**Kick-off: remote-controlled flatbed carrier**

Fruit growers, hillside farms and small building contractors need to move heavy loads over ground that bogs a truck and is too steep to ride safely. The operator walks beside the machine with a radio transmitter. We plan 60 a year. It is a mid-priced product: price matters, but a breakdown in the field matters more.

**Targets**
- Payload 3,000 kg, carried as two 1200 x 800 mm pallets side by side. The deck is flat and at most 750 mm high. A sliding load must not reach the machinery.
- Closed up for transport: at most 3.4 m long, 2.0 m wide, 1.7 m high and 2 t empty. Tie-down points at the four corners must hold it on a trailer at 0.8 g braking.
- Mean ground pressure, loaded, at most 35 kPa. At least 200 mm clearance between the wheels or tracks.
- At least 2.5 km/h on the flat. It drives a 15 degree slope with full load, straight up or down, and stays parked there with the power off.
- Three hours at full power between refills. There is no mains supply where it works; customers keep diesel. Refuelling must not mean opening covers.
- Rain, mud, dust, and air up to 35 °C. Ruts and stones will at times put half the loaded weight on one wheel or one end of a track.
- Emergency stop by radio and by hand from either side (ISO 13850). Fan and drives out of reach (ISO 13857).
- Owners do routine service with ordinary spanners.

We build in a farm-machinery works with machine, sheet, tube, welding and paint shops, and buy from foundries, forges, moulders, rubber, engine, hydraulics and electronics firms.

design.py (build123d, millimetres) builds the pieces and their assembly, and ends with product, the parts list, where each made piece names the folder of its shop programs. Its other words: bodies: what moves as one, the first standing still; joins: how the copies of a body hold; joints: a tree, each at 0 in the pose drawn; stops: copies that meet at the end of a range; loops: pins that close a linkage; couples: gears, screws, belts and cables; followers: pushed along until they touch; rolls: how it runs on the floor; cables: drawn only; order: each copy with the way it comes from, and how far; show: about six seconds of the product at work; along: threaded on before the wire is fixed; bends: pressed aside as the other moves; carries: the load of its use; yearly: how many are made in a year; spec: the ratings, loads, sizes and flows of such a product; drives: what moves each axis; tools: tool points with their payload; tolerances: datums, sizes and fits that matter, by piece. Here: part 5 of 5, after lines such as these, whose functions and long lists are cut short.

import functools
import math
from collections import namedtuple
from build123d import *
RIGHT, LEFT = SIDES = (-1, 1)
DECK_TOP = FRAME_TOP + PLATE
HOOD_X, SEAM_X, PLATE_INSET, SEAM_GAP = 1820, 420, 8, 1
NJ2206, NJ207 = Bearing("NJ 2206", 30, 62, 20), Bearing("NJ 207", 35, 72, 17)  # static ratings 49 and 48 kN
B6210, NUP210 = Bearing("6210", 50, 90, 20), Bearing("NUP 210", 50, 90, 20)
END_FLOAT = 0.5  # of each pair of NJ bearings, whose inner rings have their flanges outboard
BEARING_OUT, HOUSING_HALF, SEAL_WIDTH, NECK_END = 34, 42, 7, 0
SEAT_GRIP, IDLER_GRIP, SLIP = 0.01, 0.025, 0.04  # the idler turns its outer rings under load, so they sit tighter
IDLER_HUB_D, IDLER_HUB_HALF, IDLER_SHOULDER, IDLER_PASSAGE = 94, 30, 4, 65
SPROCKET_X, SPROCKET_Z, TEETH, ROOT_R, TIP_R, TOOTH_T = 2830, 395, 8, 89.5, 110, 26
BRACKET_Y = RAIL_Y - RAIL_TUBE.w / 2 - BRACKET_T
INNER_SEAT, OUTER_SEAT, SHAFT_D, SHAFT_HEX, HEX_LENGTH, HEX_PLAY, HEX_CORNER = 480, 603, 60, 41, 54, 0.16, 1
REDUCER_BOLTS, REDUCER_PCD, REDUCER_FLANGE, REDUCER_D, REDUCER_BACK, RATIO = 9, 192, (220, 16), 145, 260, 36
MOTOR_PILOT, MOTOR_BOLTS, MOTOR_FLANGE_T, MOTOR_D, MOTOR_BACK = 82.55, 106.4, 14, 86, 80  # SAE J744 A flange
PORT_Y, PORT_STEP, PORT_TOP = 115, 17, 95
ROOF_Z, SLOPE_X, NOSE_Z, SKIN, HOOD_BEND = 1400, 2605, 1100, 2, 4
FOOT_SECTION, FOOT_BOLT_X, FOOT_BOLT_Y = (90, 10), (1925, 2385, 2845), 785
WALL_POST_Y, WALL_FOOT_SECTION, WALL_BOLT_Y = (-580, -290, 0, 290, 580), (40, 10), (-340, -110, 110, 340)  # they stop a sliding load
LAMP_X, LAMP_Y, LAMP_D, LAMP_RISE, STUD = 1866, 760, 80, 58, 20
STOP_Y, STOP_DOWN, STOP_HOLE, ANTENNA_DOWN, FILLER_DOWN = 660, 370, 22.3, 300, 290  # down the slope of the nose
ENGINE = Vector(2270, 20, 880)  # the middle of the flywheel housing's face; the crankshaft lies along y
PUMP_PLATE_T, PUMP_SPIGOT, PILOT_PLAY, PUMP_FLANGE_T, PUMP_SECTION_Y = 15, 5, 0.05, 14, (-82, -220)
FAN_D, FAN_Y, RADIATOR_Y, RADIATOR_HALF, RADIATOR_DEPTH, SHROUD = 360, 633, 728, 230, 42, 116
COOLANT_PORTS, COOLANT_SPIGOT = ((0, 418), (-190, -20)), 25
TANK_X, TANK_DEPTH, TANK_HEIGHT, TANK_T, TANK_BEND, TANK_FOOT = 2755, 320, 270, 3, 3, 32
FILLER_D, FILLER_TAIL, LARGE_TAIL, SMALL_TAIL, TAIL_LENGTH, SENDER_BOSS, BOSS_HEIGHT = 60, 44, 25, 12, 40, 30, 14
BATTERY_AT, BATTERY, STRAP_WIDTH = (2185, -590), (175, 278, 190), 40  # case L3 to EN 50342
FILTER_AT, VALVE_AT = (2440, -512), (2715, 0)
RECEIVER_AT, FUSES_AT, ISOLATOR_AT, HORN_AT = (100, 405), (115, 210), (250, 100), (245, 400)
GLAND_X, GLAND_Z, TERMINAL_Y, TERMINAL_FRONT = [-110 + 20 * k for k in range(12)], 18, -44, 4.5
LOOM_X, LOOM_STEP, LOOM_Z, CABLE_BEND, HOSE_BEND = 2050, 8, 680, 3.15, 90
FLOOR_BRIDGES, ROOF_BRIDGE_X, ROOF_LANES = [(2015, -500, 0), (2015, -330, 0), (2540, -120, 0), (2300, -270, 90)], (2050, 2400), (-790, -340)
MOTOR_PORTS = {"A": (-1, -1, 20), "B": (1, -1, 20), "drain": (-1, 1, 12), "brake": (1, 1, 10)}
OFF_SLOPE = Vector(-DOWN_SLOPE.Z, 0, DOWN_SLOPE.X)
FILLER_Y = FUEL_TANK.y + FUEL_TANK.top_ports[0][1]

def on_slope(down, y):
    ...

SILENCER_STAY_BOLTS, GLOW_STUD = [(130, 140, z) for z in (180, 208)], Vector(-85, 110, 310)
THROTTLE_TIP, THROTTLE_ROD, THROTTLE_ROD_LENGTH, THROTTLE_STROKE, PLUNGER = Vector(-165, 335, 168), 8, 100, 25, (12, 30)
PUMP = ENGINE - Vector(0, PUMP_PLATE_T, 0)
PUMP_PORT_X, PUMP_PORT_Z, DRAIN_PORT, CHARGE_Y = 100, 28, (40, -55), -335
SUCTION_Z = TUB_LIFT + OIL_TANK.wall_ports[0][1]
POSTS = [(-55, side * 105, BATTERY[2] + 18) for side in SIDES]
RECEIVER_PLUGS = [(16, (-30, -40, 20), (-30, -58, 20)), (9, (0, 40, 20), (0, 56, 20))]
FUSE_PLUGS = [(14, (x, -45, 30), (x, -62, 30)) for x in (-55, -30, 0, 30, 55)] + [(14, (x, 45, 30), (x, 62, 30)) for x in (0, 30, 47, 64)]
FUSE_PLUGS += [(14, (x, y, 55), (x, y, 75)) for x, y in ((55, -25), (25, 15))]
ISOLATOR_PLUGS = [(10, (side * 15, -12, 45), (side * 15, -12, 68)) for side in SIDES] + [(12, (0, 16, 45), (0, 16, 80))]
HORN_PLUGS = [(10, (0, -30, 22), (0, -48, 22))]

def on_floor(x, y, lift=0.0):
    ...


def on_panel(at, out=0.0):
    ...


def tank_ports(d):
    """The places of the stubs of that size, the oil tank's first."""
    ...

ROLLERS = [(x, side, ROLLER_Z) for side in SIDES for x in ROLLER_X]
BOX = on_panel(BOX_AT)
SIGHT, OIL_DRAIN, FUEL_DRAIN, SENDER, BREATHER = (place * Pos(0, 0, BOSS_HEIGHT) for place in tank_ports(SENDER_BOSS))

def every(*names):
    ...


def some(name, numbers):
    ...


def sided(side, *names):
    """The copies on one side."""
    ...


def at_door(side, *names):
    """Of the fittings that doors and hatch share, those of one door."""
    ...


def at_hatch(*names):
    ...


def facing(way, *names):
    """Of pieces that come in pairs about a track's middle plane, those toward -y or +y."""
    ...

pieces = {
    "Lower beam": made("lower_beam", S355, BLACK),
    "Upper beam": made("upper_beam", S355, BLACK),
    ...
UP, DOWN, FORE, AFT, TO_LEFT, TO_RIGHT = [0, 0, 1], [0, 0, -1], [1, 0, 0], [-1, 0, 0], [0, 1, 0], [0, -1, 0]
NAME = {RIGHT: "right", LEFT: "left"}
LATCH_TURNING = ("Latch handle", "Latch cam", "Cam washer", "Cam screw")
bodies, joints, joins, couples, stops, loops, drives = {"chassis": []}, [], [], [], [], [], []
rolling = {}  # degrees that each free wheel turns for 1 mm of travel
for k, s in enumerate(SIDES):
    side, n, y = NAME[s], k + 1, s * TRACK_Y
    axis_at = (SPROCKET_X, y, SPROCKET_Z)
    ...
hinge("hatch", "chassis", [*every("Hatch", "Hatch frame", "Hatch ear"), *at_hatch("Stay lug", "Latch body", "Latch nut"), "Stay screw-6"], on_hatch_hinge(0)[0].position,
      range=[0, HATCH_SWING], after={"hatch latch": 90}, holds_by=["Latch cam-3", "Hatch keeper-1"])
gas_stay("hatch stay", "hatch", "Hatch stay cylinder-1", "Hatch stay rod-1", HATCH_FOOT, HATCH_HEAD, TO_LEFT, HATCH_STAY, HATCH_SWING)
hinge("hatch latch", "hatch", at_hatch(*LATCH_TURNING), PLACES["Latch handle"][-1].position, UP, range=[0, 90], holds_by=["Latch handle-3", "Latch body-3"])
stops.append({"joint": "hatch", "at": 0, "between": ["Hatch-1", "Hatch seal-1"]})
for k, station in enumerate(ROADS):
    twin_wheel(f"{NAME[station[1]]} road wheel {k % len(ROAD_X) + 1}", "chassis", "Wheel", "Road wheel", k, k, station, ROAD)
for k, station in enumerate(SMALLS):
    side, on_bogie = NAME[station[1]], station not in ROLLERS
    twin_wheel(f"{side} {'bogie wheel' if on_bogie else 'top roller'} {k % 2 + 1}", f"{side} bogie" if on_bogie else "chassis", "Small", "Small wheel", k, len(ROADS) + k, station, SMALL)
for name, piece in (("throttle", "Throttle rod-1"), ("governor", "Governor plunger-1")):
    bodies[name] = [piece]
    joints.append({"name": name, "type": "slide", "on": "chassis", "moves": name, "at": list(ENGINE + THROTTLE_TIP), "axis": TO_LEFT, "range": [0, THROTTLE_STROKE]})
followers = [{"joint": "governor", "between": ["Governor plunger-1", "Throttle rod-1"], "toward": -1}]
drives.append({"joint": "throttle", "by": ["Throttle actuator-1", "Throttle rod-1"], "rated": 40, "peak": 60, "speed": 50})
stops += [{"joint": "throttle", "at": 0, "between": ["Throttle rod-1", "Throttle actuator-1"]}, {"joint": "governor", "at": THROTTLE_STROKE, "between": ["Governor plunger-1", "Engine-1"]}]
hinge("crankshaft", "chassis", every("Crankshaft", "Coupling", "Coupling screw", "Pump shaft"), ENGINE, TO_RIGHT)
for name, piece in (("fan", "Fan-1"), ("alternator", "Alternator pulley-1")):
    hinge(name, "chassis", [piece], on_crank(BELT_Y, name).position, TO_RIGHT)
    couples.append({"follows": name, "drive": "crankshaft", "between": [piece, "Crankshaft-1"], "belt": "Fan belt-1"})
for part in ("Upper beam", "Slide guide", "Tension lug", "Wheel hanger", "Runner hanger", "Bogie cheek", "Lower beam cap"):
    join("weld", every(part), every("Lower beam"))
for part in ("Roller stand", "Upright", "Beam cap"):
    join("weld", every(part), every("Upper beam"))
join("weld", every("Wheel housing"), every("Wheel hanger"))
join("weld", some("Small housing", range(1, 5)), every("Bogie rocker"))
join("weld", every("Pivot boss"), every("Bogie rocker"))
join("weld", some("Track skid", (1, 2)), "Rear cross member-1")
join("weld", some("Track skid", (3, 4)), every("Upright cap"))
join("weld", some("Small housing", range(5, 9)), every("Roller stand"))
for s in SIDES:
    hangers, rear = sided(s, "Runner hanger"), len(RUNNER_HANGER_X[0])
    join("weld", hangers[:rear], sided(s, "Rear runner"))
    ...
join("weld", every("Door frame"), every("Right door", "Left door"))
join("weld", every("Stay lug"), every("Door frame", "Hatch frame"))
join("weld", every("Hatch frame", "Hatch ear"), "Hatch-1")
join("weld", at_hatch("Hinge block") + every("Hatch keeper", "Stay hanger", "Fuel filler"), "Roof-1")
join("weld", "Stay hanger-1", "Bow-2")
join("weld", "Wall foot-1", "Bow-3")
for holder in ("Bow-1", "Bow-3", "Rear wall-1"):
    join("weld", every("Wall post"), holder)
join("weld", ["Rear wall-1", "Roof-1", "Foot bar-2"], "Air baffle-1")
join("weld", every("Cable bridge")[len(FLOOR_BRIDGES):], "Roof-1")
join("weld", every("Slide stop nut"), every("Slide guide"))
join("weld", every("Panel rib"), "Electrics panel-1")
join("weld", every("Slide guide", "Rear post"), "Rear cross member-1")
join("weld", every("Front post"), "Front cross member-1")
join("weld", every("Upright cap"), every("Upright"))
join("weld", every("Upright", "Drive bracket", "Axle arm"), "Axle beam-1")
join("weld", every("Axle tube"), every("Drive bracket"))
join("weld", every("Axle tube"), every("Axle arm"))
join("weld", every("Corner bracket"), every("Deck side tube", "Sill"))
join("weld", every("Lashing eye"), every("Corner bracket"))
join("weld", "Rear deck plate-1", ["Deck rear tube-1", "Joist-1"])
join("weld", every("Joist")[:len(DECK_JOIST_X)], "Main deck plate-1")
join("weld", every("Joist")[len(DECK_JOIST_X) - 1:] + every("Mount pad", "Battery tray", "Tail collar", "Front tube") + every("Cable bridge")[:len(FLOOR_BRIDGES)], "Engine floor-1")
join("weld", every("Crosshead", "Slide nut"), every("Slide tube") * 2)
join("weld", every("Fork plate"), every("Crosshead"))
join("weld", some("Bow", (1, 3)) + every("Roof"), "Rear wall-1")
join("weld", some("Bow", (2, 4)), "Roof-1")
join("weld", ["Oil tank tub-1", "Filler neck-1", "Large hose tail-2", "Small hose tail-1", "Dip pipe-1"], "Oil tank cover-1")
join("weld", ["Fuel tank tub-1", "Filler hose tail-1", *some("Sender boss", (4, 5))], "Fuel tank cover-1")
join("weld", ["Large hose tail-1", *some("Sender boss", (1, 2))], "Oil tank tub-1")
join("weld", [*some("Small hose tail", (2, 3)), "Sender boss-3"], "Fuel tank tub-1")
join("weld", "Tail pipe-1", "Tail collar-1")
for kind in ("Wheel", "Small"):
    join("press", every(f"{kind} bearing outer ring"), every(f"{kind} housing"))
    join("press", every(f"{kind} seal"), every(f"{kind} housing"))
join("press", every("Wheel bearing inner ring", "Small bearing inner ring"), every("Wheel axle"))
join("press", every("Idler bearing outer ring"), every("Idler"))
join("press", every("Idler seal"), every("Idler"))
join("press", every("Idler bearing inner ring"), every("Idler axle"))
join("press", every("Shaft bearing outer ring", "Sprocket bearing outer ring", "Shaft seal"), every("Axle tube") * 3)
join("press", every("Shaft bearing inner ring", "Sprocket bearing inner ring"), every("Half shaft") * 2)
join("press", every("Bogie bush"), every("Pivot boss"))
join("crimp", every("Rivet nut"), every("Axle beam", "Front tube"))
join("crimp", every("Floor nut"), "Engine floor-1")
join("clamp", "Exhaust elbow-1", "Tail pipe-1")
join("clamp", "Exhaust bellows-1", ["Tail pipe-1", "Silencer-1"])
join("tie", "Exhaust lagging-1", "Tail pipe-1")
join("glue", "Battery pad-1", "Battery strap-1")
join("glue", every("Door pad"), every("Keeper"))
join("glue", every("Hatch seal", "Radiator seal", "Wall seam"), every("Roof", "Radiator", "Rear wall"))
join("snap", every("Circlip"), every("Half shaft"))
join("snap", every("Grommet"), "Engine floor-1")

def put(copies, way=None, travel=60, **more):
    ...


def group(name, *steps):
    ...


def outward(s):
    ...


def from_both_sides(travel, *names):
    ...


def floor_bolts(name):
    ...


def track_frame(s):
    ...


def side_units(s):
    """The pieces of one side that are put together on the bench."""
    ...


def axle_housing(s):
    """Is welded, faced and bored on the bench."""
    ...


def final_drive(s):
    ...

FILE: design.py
def hang_door(s):
    """On the bench, with the housing's floor still open; behind the left door the way leads through the baffle's window."""
    own, side, out = lambda *names: at_door(s, *names), NAME[s], outward(s)
    lower, upper = own("Hinge screw")
    from_below = lambda *first: {"path": [*first, [0, -s * 200, 0], [0, 0, -800]]}
    return [put(own("Door pad"), out), put(own("Hinge washer"), path=[[0, 0, 10], [0, s * 60, 0]]), put(own("Stay cylinder", "Stay rod"), path=[[0, 0, 10], [0, s * 120, 0]]),
            group(f"{side} door", put(f"{side.capitalize()} door-1"), put(own("Door frame"), outward(-s)), put(own("Stay lug"), outward(-s))), put(f"@{side} door", out),
            put(lower, **from_below([0, 0, 30], [0, -s * 35, 0], [300, 0, 300])), put(upper, **from_below([0, 0, -30], [0, -s * 35, 0], [300, 0, -300])),
            put(own("Stay screw"), **from_below([0, 0, 300])), put(own("Latch body", "Latch handle"), out),
            *[put(own(name), **from_below([0, -s * 20, 0], [-600, 0, 0])) for name in ("Latch nut", *LATCH_TURNING[1:])]]


def hang_hatch():
    return [put("Hatch seal-1", UP), put(every("Hatch stay cylinder", "Hatch stay rod"), path=[[0, 20, 0], [0, 0, -800]]),
            group("hatch", put("Hatch-1"), put("Hatch frame-1", DOWN), put(at_hatch("Stay lug"), DOWN), put(every("Hatch ear"), UP)), put("@hatch", UP),
            *[put(screw, outward(s), 30) for screw, s in zip(at_hatch("Hinge screw"), SIDES)], put(at_hatch("Stay screw"), path=[[0, 30, 0], [0, 0, -800]]),
            put(at_hatch("Latch body", "Latch handle"), UP), *[put(at_hatch(name), DOWN, 800) for name in ("Latch nut", *LATCH_TURNING[1:])]]


order = [
    track_frame(RIGHT), track_frame(LEFT), put("@right track frame"), put(every("Middle cross member", "Axle beam"), TO_LEFT), put("@left track frame", TO_LEFT),
    put(every("Rear cross member", "Front cross member"), UP), put(every("Track skid"), UP),
    *map(axle_housing, SIDES), *[put(f"@{NAME[s]} axle housing", FORE, 120) for s in SIDES],
    put(every("Rear post", "Middle post", "Front post"), UP), put(every("Rail"), UP), put(every("Rail cap"), FORE), put(every("Joist", "Deck rear tube", "Front tube"), UP),
    put(every("Deck side tube"), UP, 80), put(every("Sill"), UP, 80), put("Rear deck plate-1", UP), put("Main deck plate-1", UP),
    put("Engine floor-1", UP), put(every("Mount pad", "Battery tray", "Tail collar") + every("Cable bridge")[:len(FLOOR_BRIDGES)], UP), put("Tail pipe-1", UP, 160),
    *[put(sided(s, "Corner bracket"), outward(s)) for s in SIDES], *[put(sided(s, "Lashing eye"), outward(s)) for s in SIDES],
    put(every("Floor nut"), UP), put(some("Rivet nut", (1, 2, 3)), DOWN, 25), put(some("Rivet nut", (4, 5, 6)), FORE, 25),
    *side_units(RIGHT), *side_units(LEFT),
    *[put(sided(s, "Wheel axle"), outward(s), 170) for s in SIDES],
    *from_both_sides(95, "Wheel bearing outer ring", "Wheel bearing inner ring", "Small bearing outer ring", "Small bearing inner ring"),
    *from_both_sides(80, "Wheel seal", "Small seal"),
    *[put(facing(way, "Road wheel", "Small wheel")[:-len(ROLLERS)], path=[[0, way * 75, 0], [0, 0, -200]]) for way in SIDES],
    *[put(facing(way, "Small wheel")[-len(ROLLERS):], path=[[0, way * 75, 0], [150, 0, 0]]) for way in SIDES],
    *from_both_sides(20, "Hub cap"),
    *final_drive(RIGHT), *final_drive(LEFT),
    put(every("Grommet"), UP, 15), group("panel", put("Electrics panel-1"), put(every("Panel rib"), FORE)), put("@panel", UP), floor_bolts("panel"),
    group("controller", put("Control box-1"), put(every("Cable gland"), DOWN, 20), put(every("Gland nut"), path=[[0, 0, 10], [60, 0, 0]]), put("Controller board-1", FORE),
          put(every("Board screw"), FORE, 15), put("Control box lid-1", FORE), put(every("Lid screw"), FORE, 15)),
    put("@controller", FORE), put(every("Radio receiver", "Fuse box", "Battery isolator", "Horn"), FORE), put(every("Panel washer"), FORE, 15), put(every("Panel screw"), FORE, 15),
    put(every("Engine mount"), UP, 35),
    group("power pack", put(every("Engine", "Crankshaft", "Fan", "Alternator pulley", "Governor plunger")), put("Fan belt-1", in_place="wound"), put("Coupling-1", TO_RIGHT),
          put(every("Coupling screw"), TO_RIGHT, 30), put("Pump plate-1", TO_RIGHT), put(every("Plate screw"), TO_RIGHT, 40), put(every("Pump", "Pump shaft"), TO_RIGHT, 70),
          put(every("Pump screw"), TO_RIGHT, 40), put("Air cleaner-1", UP), put(some("Engine bolt, thread lock", (1, 2)), UP, 20),
          put(every("Throttle actuator", "Throttle rod"), AFT, 90), put(some("Engine bolt, thread lock", (3, 4)), AFT, 20), put("Drain plug-3", DOWN, 20)),
    put("@power pack", UP, 100), put(every("Mount nut"), UP, 30),
    put("Radiator-1", TO_LEFT, 100), floor_bolts("radiator"), put("Radiator seal-1", TO_LEFT),
    put("Fan guard-1", FORE, 220), put("Fan guard-2", AFT, 220), put(every("Spring lock washer"), TO_RIGHT, 5),
    *[put(some("Fan guard screw", numbers), path=[[0, -15, 0], [aside, 0, 0]]) for numbers, aside in (((1, 4), 220), ((2, 3), -220))],
    group("oil tank top", put("Oil tank cover-1"), put("Dip pipe-1", DOWN, 280), put(["Filler neck-1", "Large hose tail-2", "Small hose tail-1"], UP)),
    group("oil tank", put("Oil tank tub-1"), put(["Large hose tail-1", "Sender boss-1"], AFT), put("Sender boss-2", DOWN), put("@oil tank top", UP, 320), put("Filler cap-1", UP),
          put("Sight glass-1", AFT, 20), put("Drain plug-1", DOWN, 20)),
    group("fuel tank", put("Fuel tank tub-1"), put(some("Small hose tail", (2, 3)), AFT), put("Sender boss-3", DOWN), put("Fuel tank cover-1", UP, 320),
          put(["Filler hose tail-1", *some("Sender boss", (4, 5))], UP), put("Fuel sender-1", UP, 310), put("Fuel breather-1", UP, 20), put("Drain plug-2", DOWN, 20)),
    put("@oil tank", UP), put("@fuel tank", UP), put(every("Suction filter", "Brake valve", "Battery"), UP),
    group("hold-down", put("Battery strap-1"), put("Battery pad-1", DOWN, 220)), put("@hold-down", UP, 220),
    put(every("Floor washer"), UP, 700), *map(floor_bolts, ("tanks", "filter", "valve", "strap")),
    put("Exhaust lagging-1", UP, 300), put("Exhaust bellows-1", UP), put("Silencer-1", UP, 250),
    *[put(some(name, numbers), way, 20) for name in ("Exhaust washer", "Exhaust bolt") for numbers, way in (((1, 2), UP), ((3, 4), FORE))],
    put("Exhaust elbow-1", path=[[0, 0, -40], [-300, 0, 0], [0, 0, -500]]),
    group("roof", put("Roof-1"), put(every("Cable bridge")[len(FLOOR_BRIDGES):] + ["Bow-2", "Hatch keeper-1"], DOWN), put("Stay hanger-1", DOWN),
          put(at_hatch("Hinge block"), UP), put("Fuel filler-1", OFF_SLOPE)),
    group("housing", put("Rear wall-1"), put(some("Bow", (1, 3)), FORE), put(every("Wall post"), FORE), put("Air baffle-1", FORE), put("@roof", UP), put("Bow-4", DOWN),
          *[put(sided(s, "Side frame"), outward(s)) for s in SIDES], put(every("Foot bar"), DOWN), put("Wall foot-1", DOWN),
          *[put(sided(s, "Stay post"), path=[[0, 0, 40], [0, s * 100, 0]]) for s in SIDES],
          *[put(copy, path=[[0, -s * 10, 0], [100, 0, rise], [0, s * 100, 0]]) for s in SIDES for copy, rise in zip(at_door(s, "Hinge block"), (100, -100))],
          *[put(sided(s, "Keeper"), path=[[0, -s * 5, 0], [-100, 0, 0], [0, s * 100, 0]]) for s in SIDES],
          put(every("Work lamp"), UP, 30), *[put(f"Stud nut-{n}", path=[[0, 0, -30], [100, -s * 100, 0], [0, 0, -800]]) for n, s in zip((1, 2), SIDES)],
          put([*every("Stop button", "Antenna"), "Filler cap-2"], OFF_SLOPE),
          put(every("Button nut") + ["Stud nut-3"], -OFF_SLOPE, 55), *hang_door(RIGHT), *hang_door(LEFT), *hang_hatch()),
    put("@housing", path=[[0, 0, 60], [0, 10, 0], [0, 0, 700]]),
    *[put(sided(s, name)[:len(FOOT_BOLT_X)], path=[[0, 0, -110], [0, s * 300, 0]]) for name in ("Housing washer", "Housing bolt, thread lock") for s in SIDES],
    *[put(every(name)[-len(WALL_BOLT_Y):], DOWN, 120) for name in ("Housing washer", "Housing bolt, thread lock")], put("Wall seam-1", [-1, 0, 1]),
    put("Track-1", in_place="wound"), put("Track-2", in_place="wound"),
    put("Belly guard-1", [1, 0, -1]), *[put(some(name, numbers), way, 35) for name in ("Guard washer", "Guard bolt, thread lock") for numbers, way in (((1, 2, 3), DOWN), ((4, 5, 6), FORE))],
]


def cable(d, finish, *corners, bend=0):
    """A hose or cable on the chassis, straight between its corners and bent round each."""
    corners = [Vector(corner) for corner in corners]
    ways = [(b - a).normalized() for a, b in zip(corners, corners[1:])]
    points = [(corners[0], ways[0])]
    for corner, before, after in zip(corners[1:], ways, ways[1:]):
        setback = max(bend, CABLE_BEND * d) * math.tan(math.radians(before.get_angle(after)) / 2)
        points += [(corner - before * setback, before), (corner + after * setback, after)]
    points.append((corners[-1], ways[-1]))
    return {"d": d, "finish": finish, "through": [["chassis", [round(c, 1) for c in at], [round(c, 3) for c in way]] for at, way in points]}


def hose(d, *corners, bend=0):
    return cable(d, "black rubber", *corners, bend=bend)


def lead(d, *corners, colour="black"):
    return cable(d, f"{colour} plastic", *corners)


def mouth(at, plug):
    """Where the plug of a unit on the panel takes its cable."""
    return (on_panel(at) * Pos(plug[2])).position


def level(point, z):
    return point.X, point.Y, z


def from_gland(k, z):
    """From the controller's terminal k, down through its gland to z."""
    terminal = (BOX * Pos(GLAND_X[k], TERMINAL_Y - TERMINAL_FRONT, GLAND_Z)).position
    return [terminal, level(terminal, z)]


def in_loom(k, y):
    """On from there to the floor, and along lane k to y."""
    lane, start = LOOM_X - k * LOOM_STEP, from_gland(k, LOOM_Z)
    return [*start, (lane, start[0].Y, LOOM_Z), (lane, y, LOOM_Z)]


def motor_port(side, name):
    dx, dz, _ = MOTOR_PORTS[name]
    return Vector(SPROCKET_X - side * dx * PORT_STEP, side * (PORT_Y + dz * PORT_STEP), SPROCKET_Z + PORT_TOP)


def travel_hoses(side, section, bends_x, drain_x):
    """The closed loop and the case drain between one pump section and its motor."""
    y, hoses = PUMP.Y + PUMP_SECTION_Y[section], []
    for name, rise in (("A", side), ("B", -side)):
        port, z = motor_port(side, name), PUMP.Z + rise * PUMP_PORT_Z
        hoses.append(hose(20, (PUMP.X + PUMP_PORT_X, y, z), (bends_x[0], y, z), (bends_x[1], port.Y, z), level(port, z), port, bend=HOSE_BEND))
    port, y, z = motor_port(side, "drain"), y + DRAIN_PORT[0], PUMP.Z + DRAIN_PORT[1]
    return [*hoses, hose(12, port, level(port, z), (drain_x[1], port.Y, z), (drain_x[0], y, z), (PUMP.X + PUMP_PORT_X, y, z))]


def to_pickup(side):
    y = side * (PORT_Y + 2)
    pickup = Vector(SPROCKET_X, side * (REDUCER_BACK - 60), SPROCKET_Z + MOTOR_D / 2 + 25)
    return [(2600, y, LOOM_Z), (SPROCKET_X, y, LOOM_Z), (SPROCKET_X, y, 560), level(pickup, 560), pickup]


def to_pump(k, section, y):
    plug = PUMP + (0, PUMP_SECTION_Y[section], 130)
    return lead(5, *in_loom(k, y), (2130, y, LOOM_Z), (2130, y, 1040), level(plug, 1040), plug)


def to_lamp(side, plug):
    stud = Vector(LAMP_X, side * LAMP_Y, ROOF_Z - STUD)
    return lead(5, plug, level(plug, 985), (1980, plug.Y, 985), (1980, plug.Y, 1200), (1885, plug.Y, 1355), (1885, stud.Y - side * 80, 1355),
                level(stud, 1355), stud)


def under_roof(x, y):
    """Up to the roof, forward through its bridges, and under the middle bow."""
    z = ROOF_Z - SKIN - (LOOM_Z - DECK_TOP)
    return [(x, y, z), (2490, y, z), (2540, y, 1352), (2600, y, 1352)]


def behind_nose(down, y, depth):
    return on_slope(down, y) - OFF_SLOPE * depth


RELAYS, SUPPLY, STARTER, ALTERNATOR, FEED, EARTH, RIGHT_LAMP, LEFT_LAMP, HORN_OUT, CHARGING, GLOW = (mouth(FUSES_AT, plug) for plug in FUSE_PLUGS)
RADIO, AERIAL = (mouth(RECEIVER_AT, plug) for plug in RECEIVER_PLUGS)
LIVE, SWITCHED, _ = (mouth(ISOLATOR_AT, plug) for plug in ISOLATOR_PLUGS)
HORN_IN = mouth(HORN_AT, HORN_PLUGS[0])
MINUS, PLUS = ((on_floor(*BATTERY_AT, TANK_T) * Pos(post)).position for post in POSTS)
SUCTION, OIL_RETURN, BRAKE_DRAIN, FUEL_OUT, FUEL_BACK = ((place * Pos(0, 0, TAIL_LENGTH)).position for place in tank_ports(LARGE_TAIL) + tank_ports(SMALL_TAIL))
FILTER, VALVE = Vector(*FILTER_AT, DECK_TOP), Vector(*VALVE_AT, DECK_TOP)
CHARGE_IN, CHARGE_OUT, CASE_OUT = PUMP + (0, CHARGE_Y, -70), PUMP + (70, CHARGE_Y, 24), PUMP + (-85, PUMP_SECTION_Y[0], -45)
COOLER_IN, COOLER_OUT = (Vector(ENGINE.X + side * (RADIATOR_HALF + 25), RADIATOR_Y + RADIATOR_DEPTH / 2, DECK_TOP + 200) for side in SIDES)
OIL_SENDER, FUEL_SENDER = FILTER + (0, 30, 135), SENDER.position + (0, 0, 26)
RIGHT_BRAKE, LEFT_BRAKE = (motor_port(side, "brake") for side in SIDES)
FILL_FROM, FILL_TO = behind_nose(FILLER_DOWN, FILLER_Y, TAIL_LENGTH), tank_ports(FILLER_TAIL)[0].position + (0, 0, TAIL_LENGTH)

# Supply rails
#   12 V battery, 80 Ah -> isolator -> starter (200 A) and fuse box (80 A), whose relays feed starter solenoid, glow plugs (30 A), horn and lamps
#   Each branch has its own fuse: glow plugs 40 A on 6 mm2, starter solenoid 30 A on 4 mm2, horn 7.5 A and lamps 7.5 A on 0.75 mm2
#   The 40 A alternator charges through its own 60 A fuse on the battery's side of the isolator: opening that stops the engine, and dumps no load
#   12 V from the fuse box, fused 10 A -> controller J10; 5 V, 0.1 A from the controller's low-dropout regulator for processor and senders
#   12 V coil rail, 7.5 A: controller J1 -> right and left stop buttons -> J12 -> the receiver's stop relay -> every coil's plus and the throttle's motor.
#   Opening it centres both pumps, applies both brakes, shuts the fuel off, and leaves starter and throttle dead.
#   The receiver's cable has six cores of 0.5 mm2: two of them carry this rail
# Drivers and inputs, by the controller's terminal and gland
#   J1 stop chain | J2 oil temperature, fuel level | J3, J4 right and left speed encoders | J5 brake valve 1.3 A, charge pressure
#   J6, J7 right and left pump solenoids, 2 x 1.2 A each, PWM, one of a pair at a time: they meter the oil to the travel motors
#   J8 fuel solenoid 1 A, engine speed, oil pressure, coolant temperature | J9 throttle actuator: two reversing relays, 2 A, and its potentiometer
#   J11 coils of the starter, glow, horn and lamp relays in the fuse box | J12 radio receiver, both ways
# The hand transmitter, sold with the receiver, has the key, start switch, sticks and stop button, and shows fuel, temperatures, warnings and hours
# The engine's belt drives the fan. The leads to the housing have plugs, so that it lifts off.
# Hoses and leads end at their ports and posts: unions, clips, plugs, terminal boots and ties are left out
cables = [
    # closed loops, 26 MPa, and drains
    *travel_hoses(RIGHT, 1, (2440, 2580), (2460, 2560)),
    *travel_hoses(LEFT, 0, (2430, 2640), (2450, 2660)),
    # brake release, 2 MPa; with its coil dead, the valve lets both brakes out to the tank
    hose(15, VALVE + (55, 0, 30), VALVE + (110, 0, 30), VALVE + (110, 0, 370), level(BRAKE_DRAIN, VALVE.Z + 370), BRAKE_DRAIN),
    hose(10, CHARGE_OUT, (2480, CHARGE_OUT.Y, CHARGE_OUT.Z), (2480, CHARGE_OUT.Y, 770), (2480, -220, VALVE.Z + 30), (2480, 0, VALVE.Z + 30), VALVE + (-55, 0, 30)),
    hose(10, VALVE + (20, -22, 80), VALVE + (20, -22, 126), VALVE + (20, -185, 126), VALVE + (155, -185, 126), level(RIGHT_BRAKE, 720), RIGHT_BRAKE),
    hose(10, VALVE + (20, 22, 80), VALVE + (20, 22, 126), VALVE + (20, LEFT_BRAKE.Y, 126), level(LEFT_BRAKE, VALVE.Z + 126), LEFT_BRAKE),
    # tank, filter, charge pump; pump case, cooler, tank
    hose(26, SUCTION, (FILTER.X, SUCTION.Y, SUCTION.Z), FILTER + (0, -90, SUCTION_Z)),
    hose(26, FILTER + (0, 90, SUCTION_Z), (FILTER.X, CHARGE_IN.Y, SUCTION.Z), level(CHARGE_IN, SUCTION.Z), CHARGE_IN),
    hose(26, CASE_OUT, (1928, CASE_OUT.Y, CASE_OUT.Z), (1928, COOLER_IN.Y, COOLER_IN.Z), COOLER_IN),
    hose(26, COOLER_OUT, COOLER_OUT + (85, 0, 0), level(COOLER_OUT + (85, 0, 0), 1080), (OIL_RETURN.X, COOLER_OUT.Y, 1080), level(OIL_RETURN, 1080), OIL_RETURN),
    # fuel, coolant and air
    hose(48, FILL_FROM, FILL_FROM - OFF_SLOPE * ((FILL_FROM.X - FILL_TO.X) / OFF_SLOPE.X), FILL_TO),
    hose(15, FUEL_OUT, (1975, FUEL_OUT.Y, FUEL_OUT.Z), ENGINE + (-295, 450, 90), ENGINE + (-215, 450, 90)),
    hose(15, ENGINE + (-215, 400, 160), ENGINE + (-310, 400, 160), (1960, FUEL_BACK.Y, ENGINE.Z + 160), (1960, FUEL_BACK.Y, 720), level(FUEL_BACK - (50, 0, 0), 720),
         FUEL_BACK - (50, 0, 0), FUEL_BACK),
    *[hose(32, ENGINE + (x, 540, z), (ENGINE.X + x, RADIATOR_Y - 35, ENGINE.Z + z)) for x, z in COOLANT_PORTS],
    hose(45, *[ENGINE + at for at in ((-180, -30, 290), (-352, -30, 290), (-352, 330, 298), (-205, 330, 298))]),
    # battery, starter, alternator and fuse box
    lead(12, PLUS, level(PLUS, 925), (2040, -400, 925), (2040, LIVE.Y, LIVE.Z), LIVE, colour="red"),
    lead(12, SWITCHED, (2030, SWITCHED.Y, SWITCHED.Z), (2030, 0, SWITCHED.Z), *[ENGINE + at for at in ((-295, 100, 48), (-295, 240, 48), (-230, 240, 48))], colour="red"),
    lead(12, MINUS, level(MINUS, 960), (2070, -600, 960), (2070, -100, 960), *[ENGINE + at for at in ((-250, -40, 0), (-250, 55, 0), (-195, 55, 0))]),
    lead(8, FEED, level(FEED, 700), level(SWITCHED - (10, 0, 0), 700), SWITCHED - (10, 0, 5), colour="red"),
    lead(8, EARTH, level(EARTH, 975), (2020, EARTH.Y, 975), MINUS - (110, 0, 8), MINUS - (9, 0, 8)),
    lead(8, ALTERNATOR, level(ALTERNATOR, 730), (2180, ALTERNATOR.Y, 730), (2180, -20, 730), (2470, -20, 730), (2470, 120, 730),
         *[ENGINE + at for at in ((200, 100, 150), (175, 310, 150), (175, 410, 150))], colour="red"),
    lead(8, CHARGING, CHARGING + (30, 0, 0), level(CHARGING + (30, 0, 0), LIVE.Z), LIVE - (5, 5, 0), colour="red"),
    lead(6, GLOW, GLOW + (30, 0, 0), level(GLOW + (30, 0, 0), 1110), (GLOW.X + 30, 90, 1110), ENGINE + GLOW_STUD - (0, 40, 0), ENGINE + GLOW_STUD, colour="red"),
    lead(5, STARTER, level(STARTER, 745), (2085, STARTER.Y, 745), (2085, STARTER.Y, ENGINE.Z + 48), ENGINE + (-185, 150, 48)),
    # lamps, horn and antenna
    to_lamp(RIGHT, RIGHT_LAMP), to_lamp(LEFT, LEFT_LAMP),
    lead(5, HORN_OUT, level(HORN_OUT, 975), level(HORN_IN, 975), HORN_IN),
    lead(4, AERIAL, *under_roof(AERIAL.X, ROOF_LANES[1]), behind_nose(ANTENNA_DOWN, 0, 70), behind_nose(ANTENNA_DOWN, 0, STUD)),
    # the controller's twelve cables, and the two that carry on from them
    lead(6, *from_gland(0, 920), (1970, -740, 920), (1970, ROOF_LANES[0], 920), *under_roof(1970, ROOF_LANES[0]), behind_nose(STOP_DOWN, ROOF_LANES[0], 90),
         behind_nose(STOP_DOWN, -STOP_Y, 90), behind_nose(STOP_DOWN, -STOP_Y, 48)),
    lead(6, *[behind_nose(STOP_DOWN, side * (STOP_Y - 10.5), 38) for side in SIDES]),
    lead(5, *in_loom(1, -420), (2330, -420, LOOM_Z), (2330, OIL_SENDER.Y, 840), level(OIL_SENDER, 840), OIL_SENDER),
    lead(5, OIL_SENDER + (8, 0, -9), OIL_SENDER + (120, 0, -9), level(OIL_SENDER + (120, 0, 0), 1050), (FUEL_SENDER.X, OIL_SENDER.Y, 1050), level(FUEL_SENDER, 1050), FUEL_SENDER),
    lead(5, *in_loom(2, -280), (2540, -280, LOOM_Z), *to_pickup(RIGHT)),
    lead(5, *in_loom(3, -270), (2530, -270, LOOM_Z), (2530, -30, LOOM_Z), (2600, 40, LOOM_Z), *to_pickup(LEFT)),
    lead(5, *in_loom(4, -260), (2520, -260, LOOM_Z), (2520, -50, LOOM_Z), (2520, -50, 760), VALVE + (-12, 0, 148), VALVE + (-12, 0, 115)),
    to_pump(5, 1, -240), to_pump(6, 0, -130),
    lead(6, *in_loom(7, -40), (2060, -40, LOOM_Z), *[ENGINE + at for at in ((-210, -60, 215), (-210, 150, 215), (-160, 150, 215))]),
    lead(5, *in_loom(8, -20), *[ENGINE + at for at in ((-284, -40, 150), (-284, 250, 150), (-200, 250, 150))]),
    lead(6, *from_gland(9, 770), level(SUPPLY, 770), SUPPLY),
    lead(5, *from_gland(10, 785), level(RELAYS, 785), RELAYS),
    lead(6.5, *from_gland(11, 935), level(RADIO, 935), RADIO),
]


def seats(d, size, places):
    """Bearing seats: the band lies about the size as drawn."""
    return {"features": [{"at": [d / 2, 0, z], "size": size} for z in places]}


def shoulders(r, z):
    """They set the end float of a pair of bearings."""
    return [{"at": [r, 0, way * z], "place": 0.1} for way in SIDES]


SEAT_Z, IDLER_SEAT_Z, DRIVE_SEAT_Z = (BEARING_OUT - 10, 10 - BEARING_OUT), (IDLER_SHOULDER + 8, -IDLER_SHOULDER - 8), (INNER_SEAT - 10 - BRACKET_Y, OUTER_SEAT + 10 - BRACKET_Y)
tolerances = {}

for shaft, bore, fitted, grip, places in (("Wheel axle", "Wheel housing", NJ2206, SEAT_GRIP, SEAT_Z),
                                          ("Idler axle", "Idler", NJ207, IDLER_GRIP, IDLER_SEAT_Z), ("Half shaft", "Axle tube", B6210, SEAT_GRIP, DRIVE_SEAT_Z)):
    tolerances[shaft] = seats(fitted.bore + SEAT_GRIP, "js5", places)
    tolerances[bore] = seats(fitted.outside - grip, "JS7", places)
for shaft, bore, fitted, z in (("Wheel axle", "Wheel housing", NJ2206, BEARING_OUT - NJ2206.width),
                               ("Idler axle", "Idler", NJ207, IDLER_SHOULDER)):
    tolerances[shaft]["features"] += shoulders(fitted.bore / 2 + 1.5, z)
    tolerances[bore]["features"] += shoulders(fitted.outside / 2 - 1.5, z - END_FLOAT / 2)
tolerances["Small housing"] = tolerances["Wheel housing"]  # both are bored alike


def travel(distance, engine_turns, seconds):
    wheels = {name: round(distance * rate) for name, rate in rolling.items()}
    return {"move": {"roll": distance, "crankshaft": 360 * engine_turns, **wheels}, "seconds": seconds}


product = {
    "name": "Remote-controlled tracked flatbed carrier",
    "yearly": 60,
    "pieces": pieces, "bodies": bodies, "joins": joins, "joints": joints, "stops": stops, "loops": loops, "couples": couples, "followers": followers,
    "bends": [list(touching) for touching in zip(every("Door pad", "Hatch seal"), every("Door frame", "Hatch"))],
    "drives": drives, "cables": cables, "order": order, "tolerances": tolerances,
    "tools": [{"on": "Main deck plate-1", "at": [HOOD_X / 2, 0, DECK_TOP], "payload_kg": 3000}],
    "carries": [{"on": ["Main deck plate-1", "Rear deck plate-1"], "newtons": 29400}],
    "rolls": {"along": FORE, "wheels": [["right sprocket", "Sprocket-1"], ["left sprocket", "Sprocket-2"]]},
    "show": [{"light": True, "move": {"throttle": THROTTLE_STROKE}, "seconds": 0.5}, travel(1500, 4, 2.8), travel(0, 8, 2.8)],
    "spec": {"grams": 1500000, "volts": 12, "use": "vehicle, outdoor", "rpm": 2400,
             "flows": [{"of": "hydraulic oil", "bar": 0.3, "in": list(OIL_RETURN - (0, 0, 3)), "out": list(SUCTION + (3, 0, 0)), "bore": 16},
                       {"of": "diesel fuel", "bar": 0.1, "in": list(FUEL_BACK + (3, 0, 0)), "out": list(FUEL_OUT + (3, 0, 0)), "bore": 6}]},
}
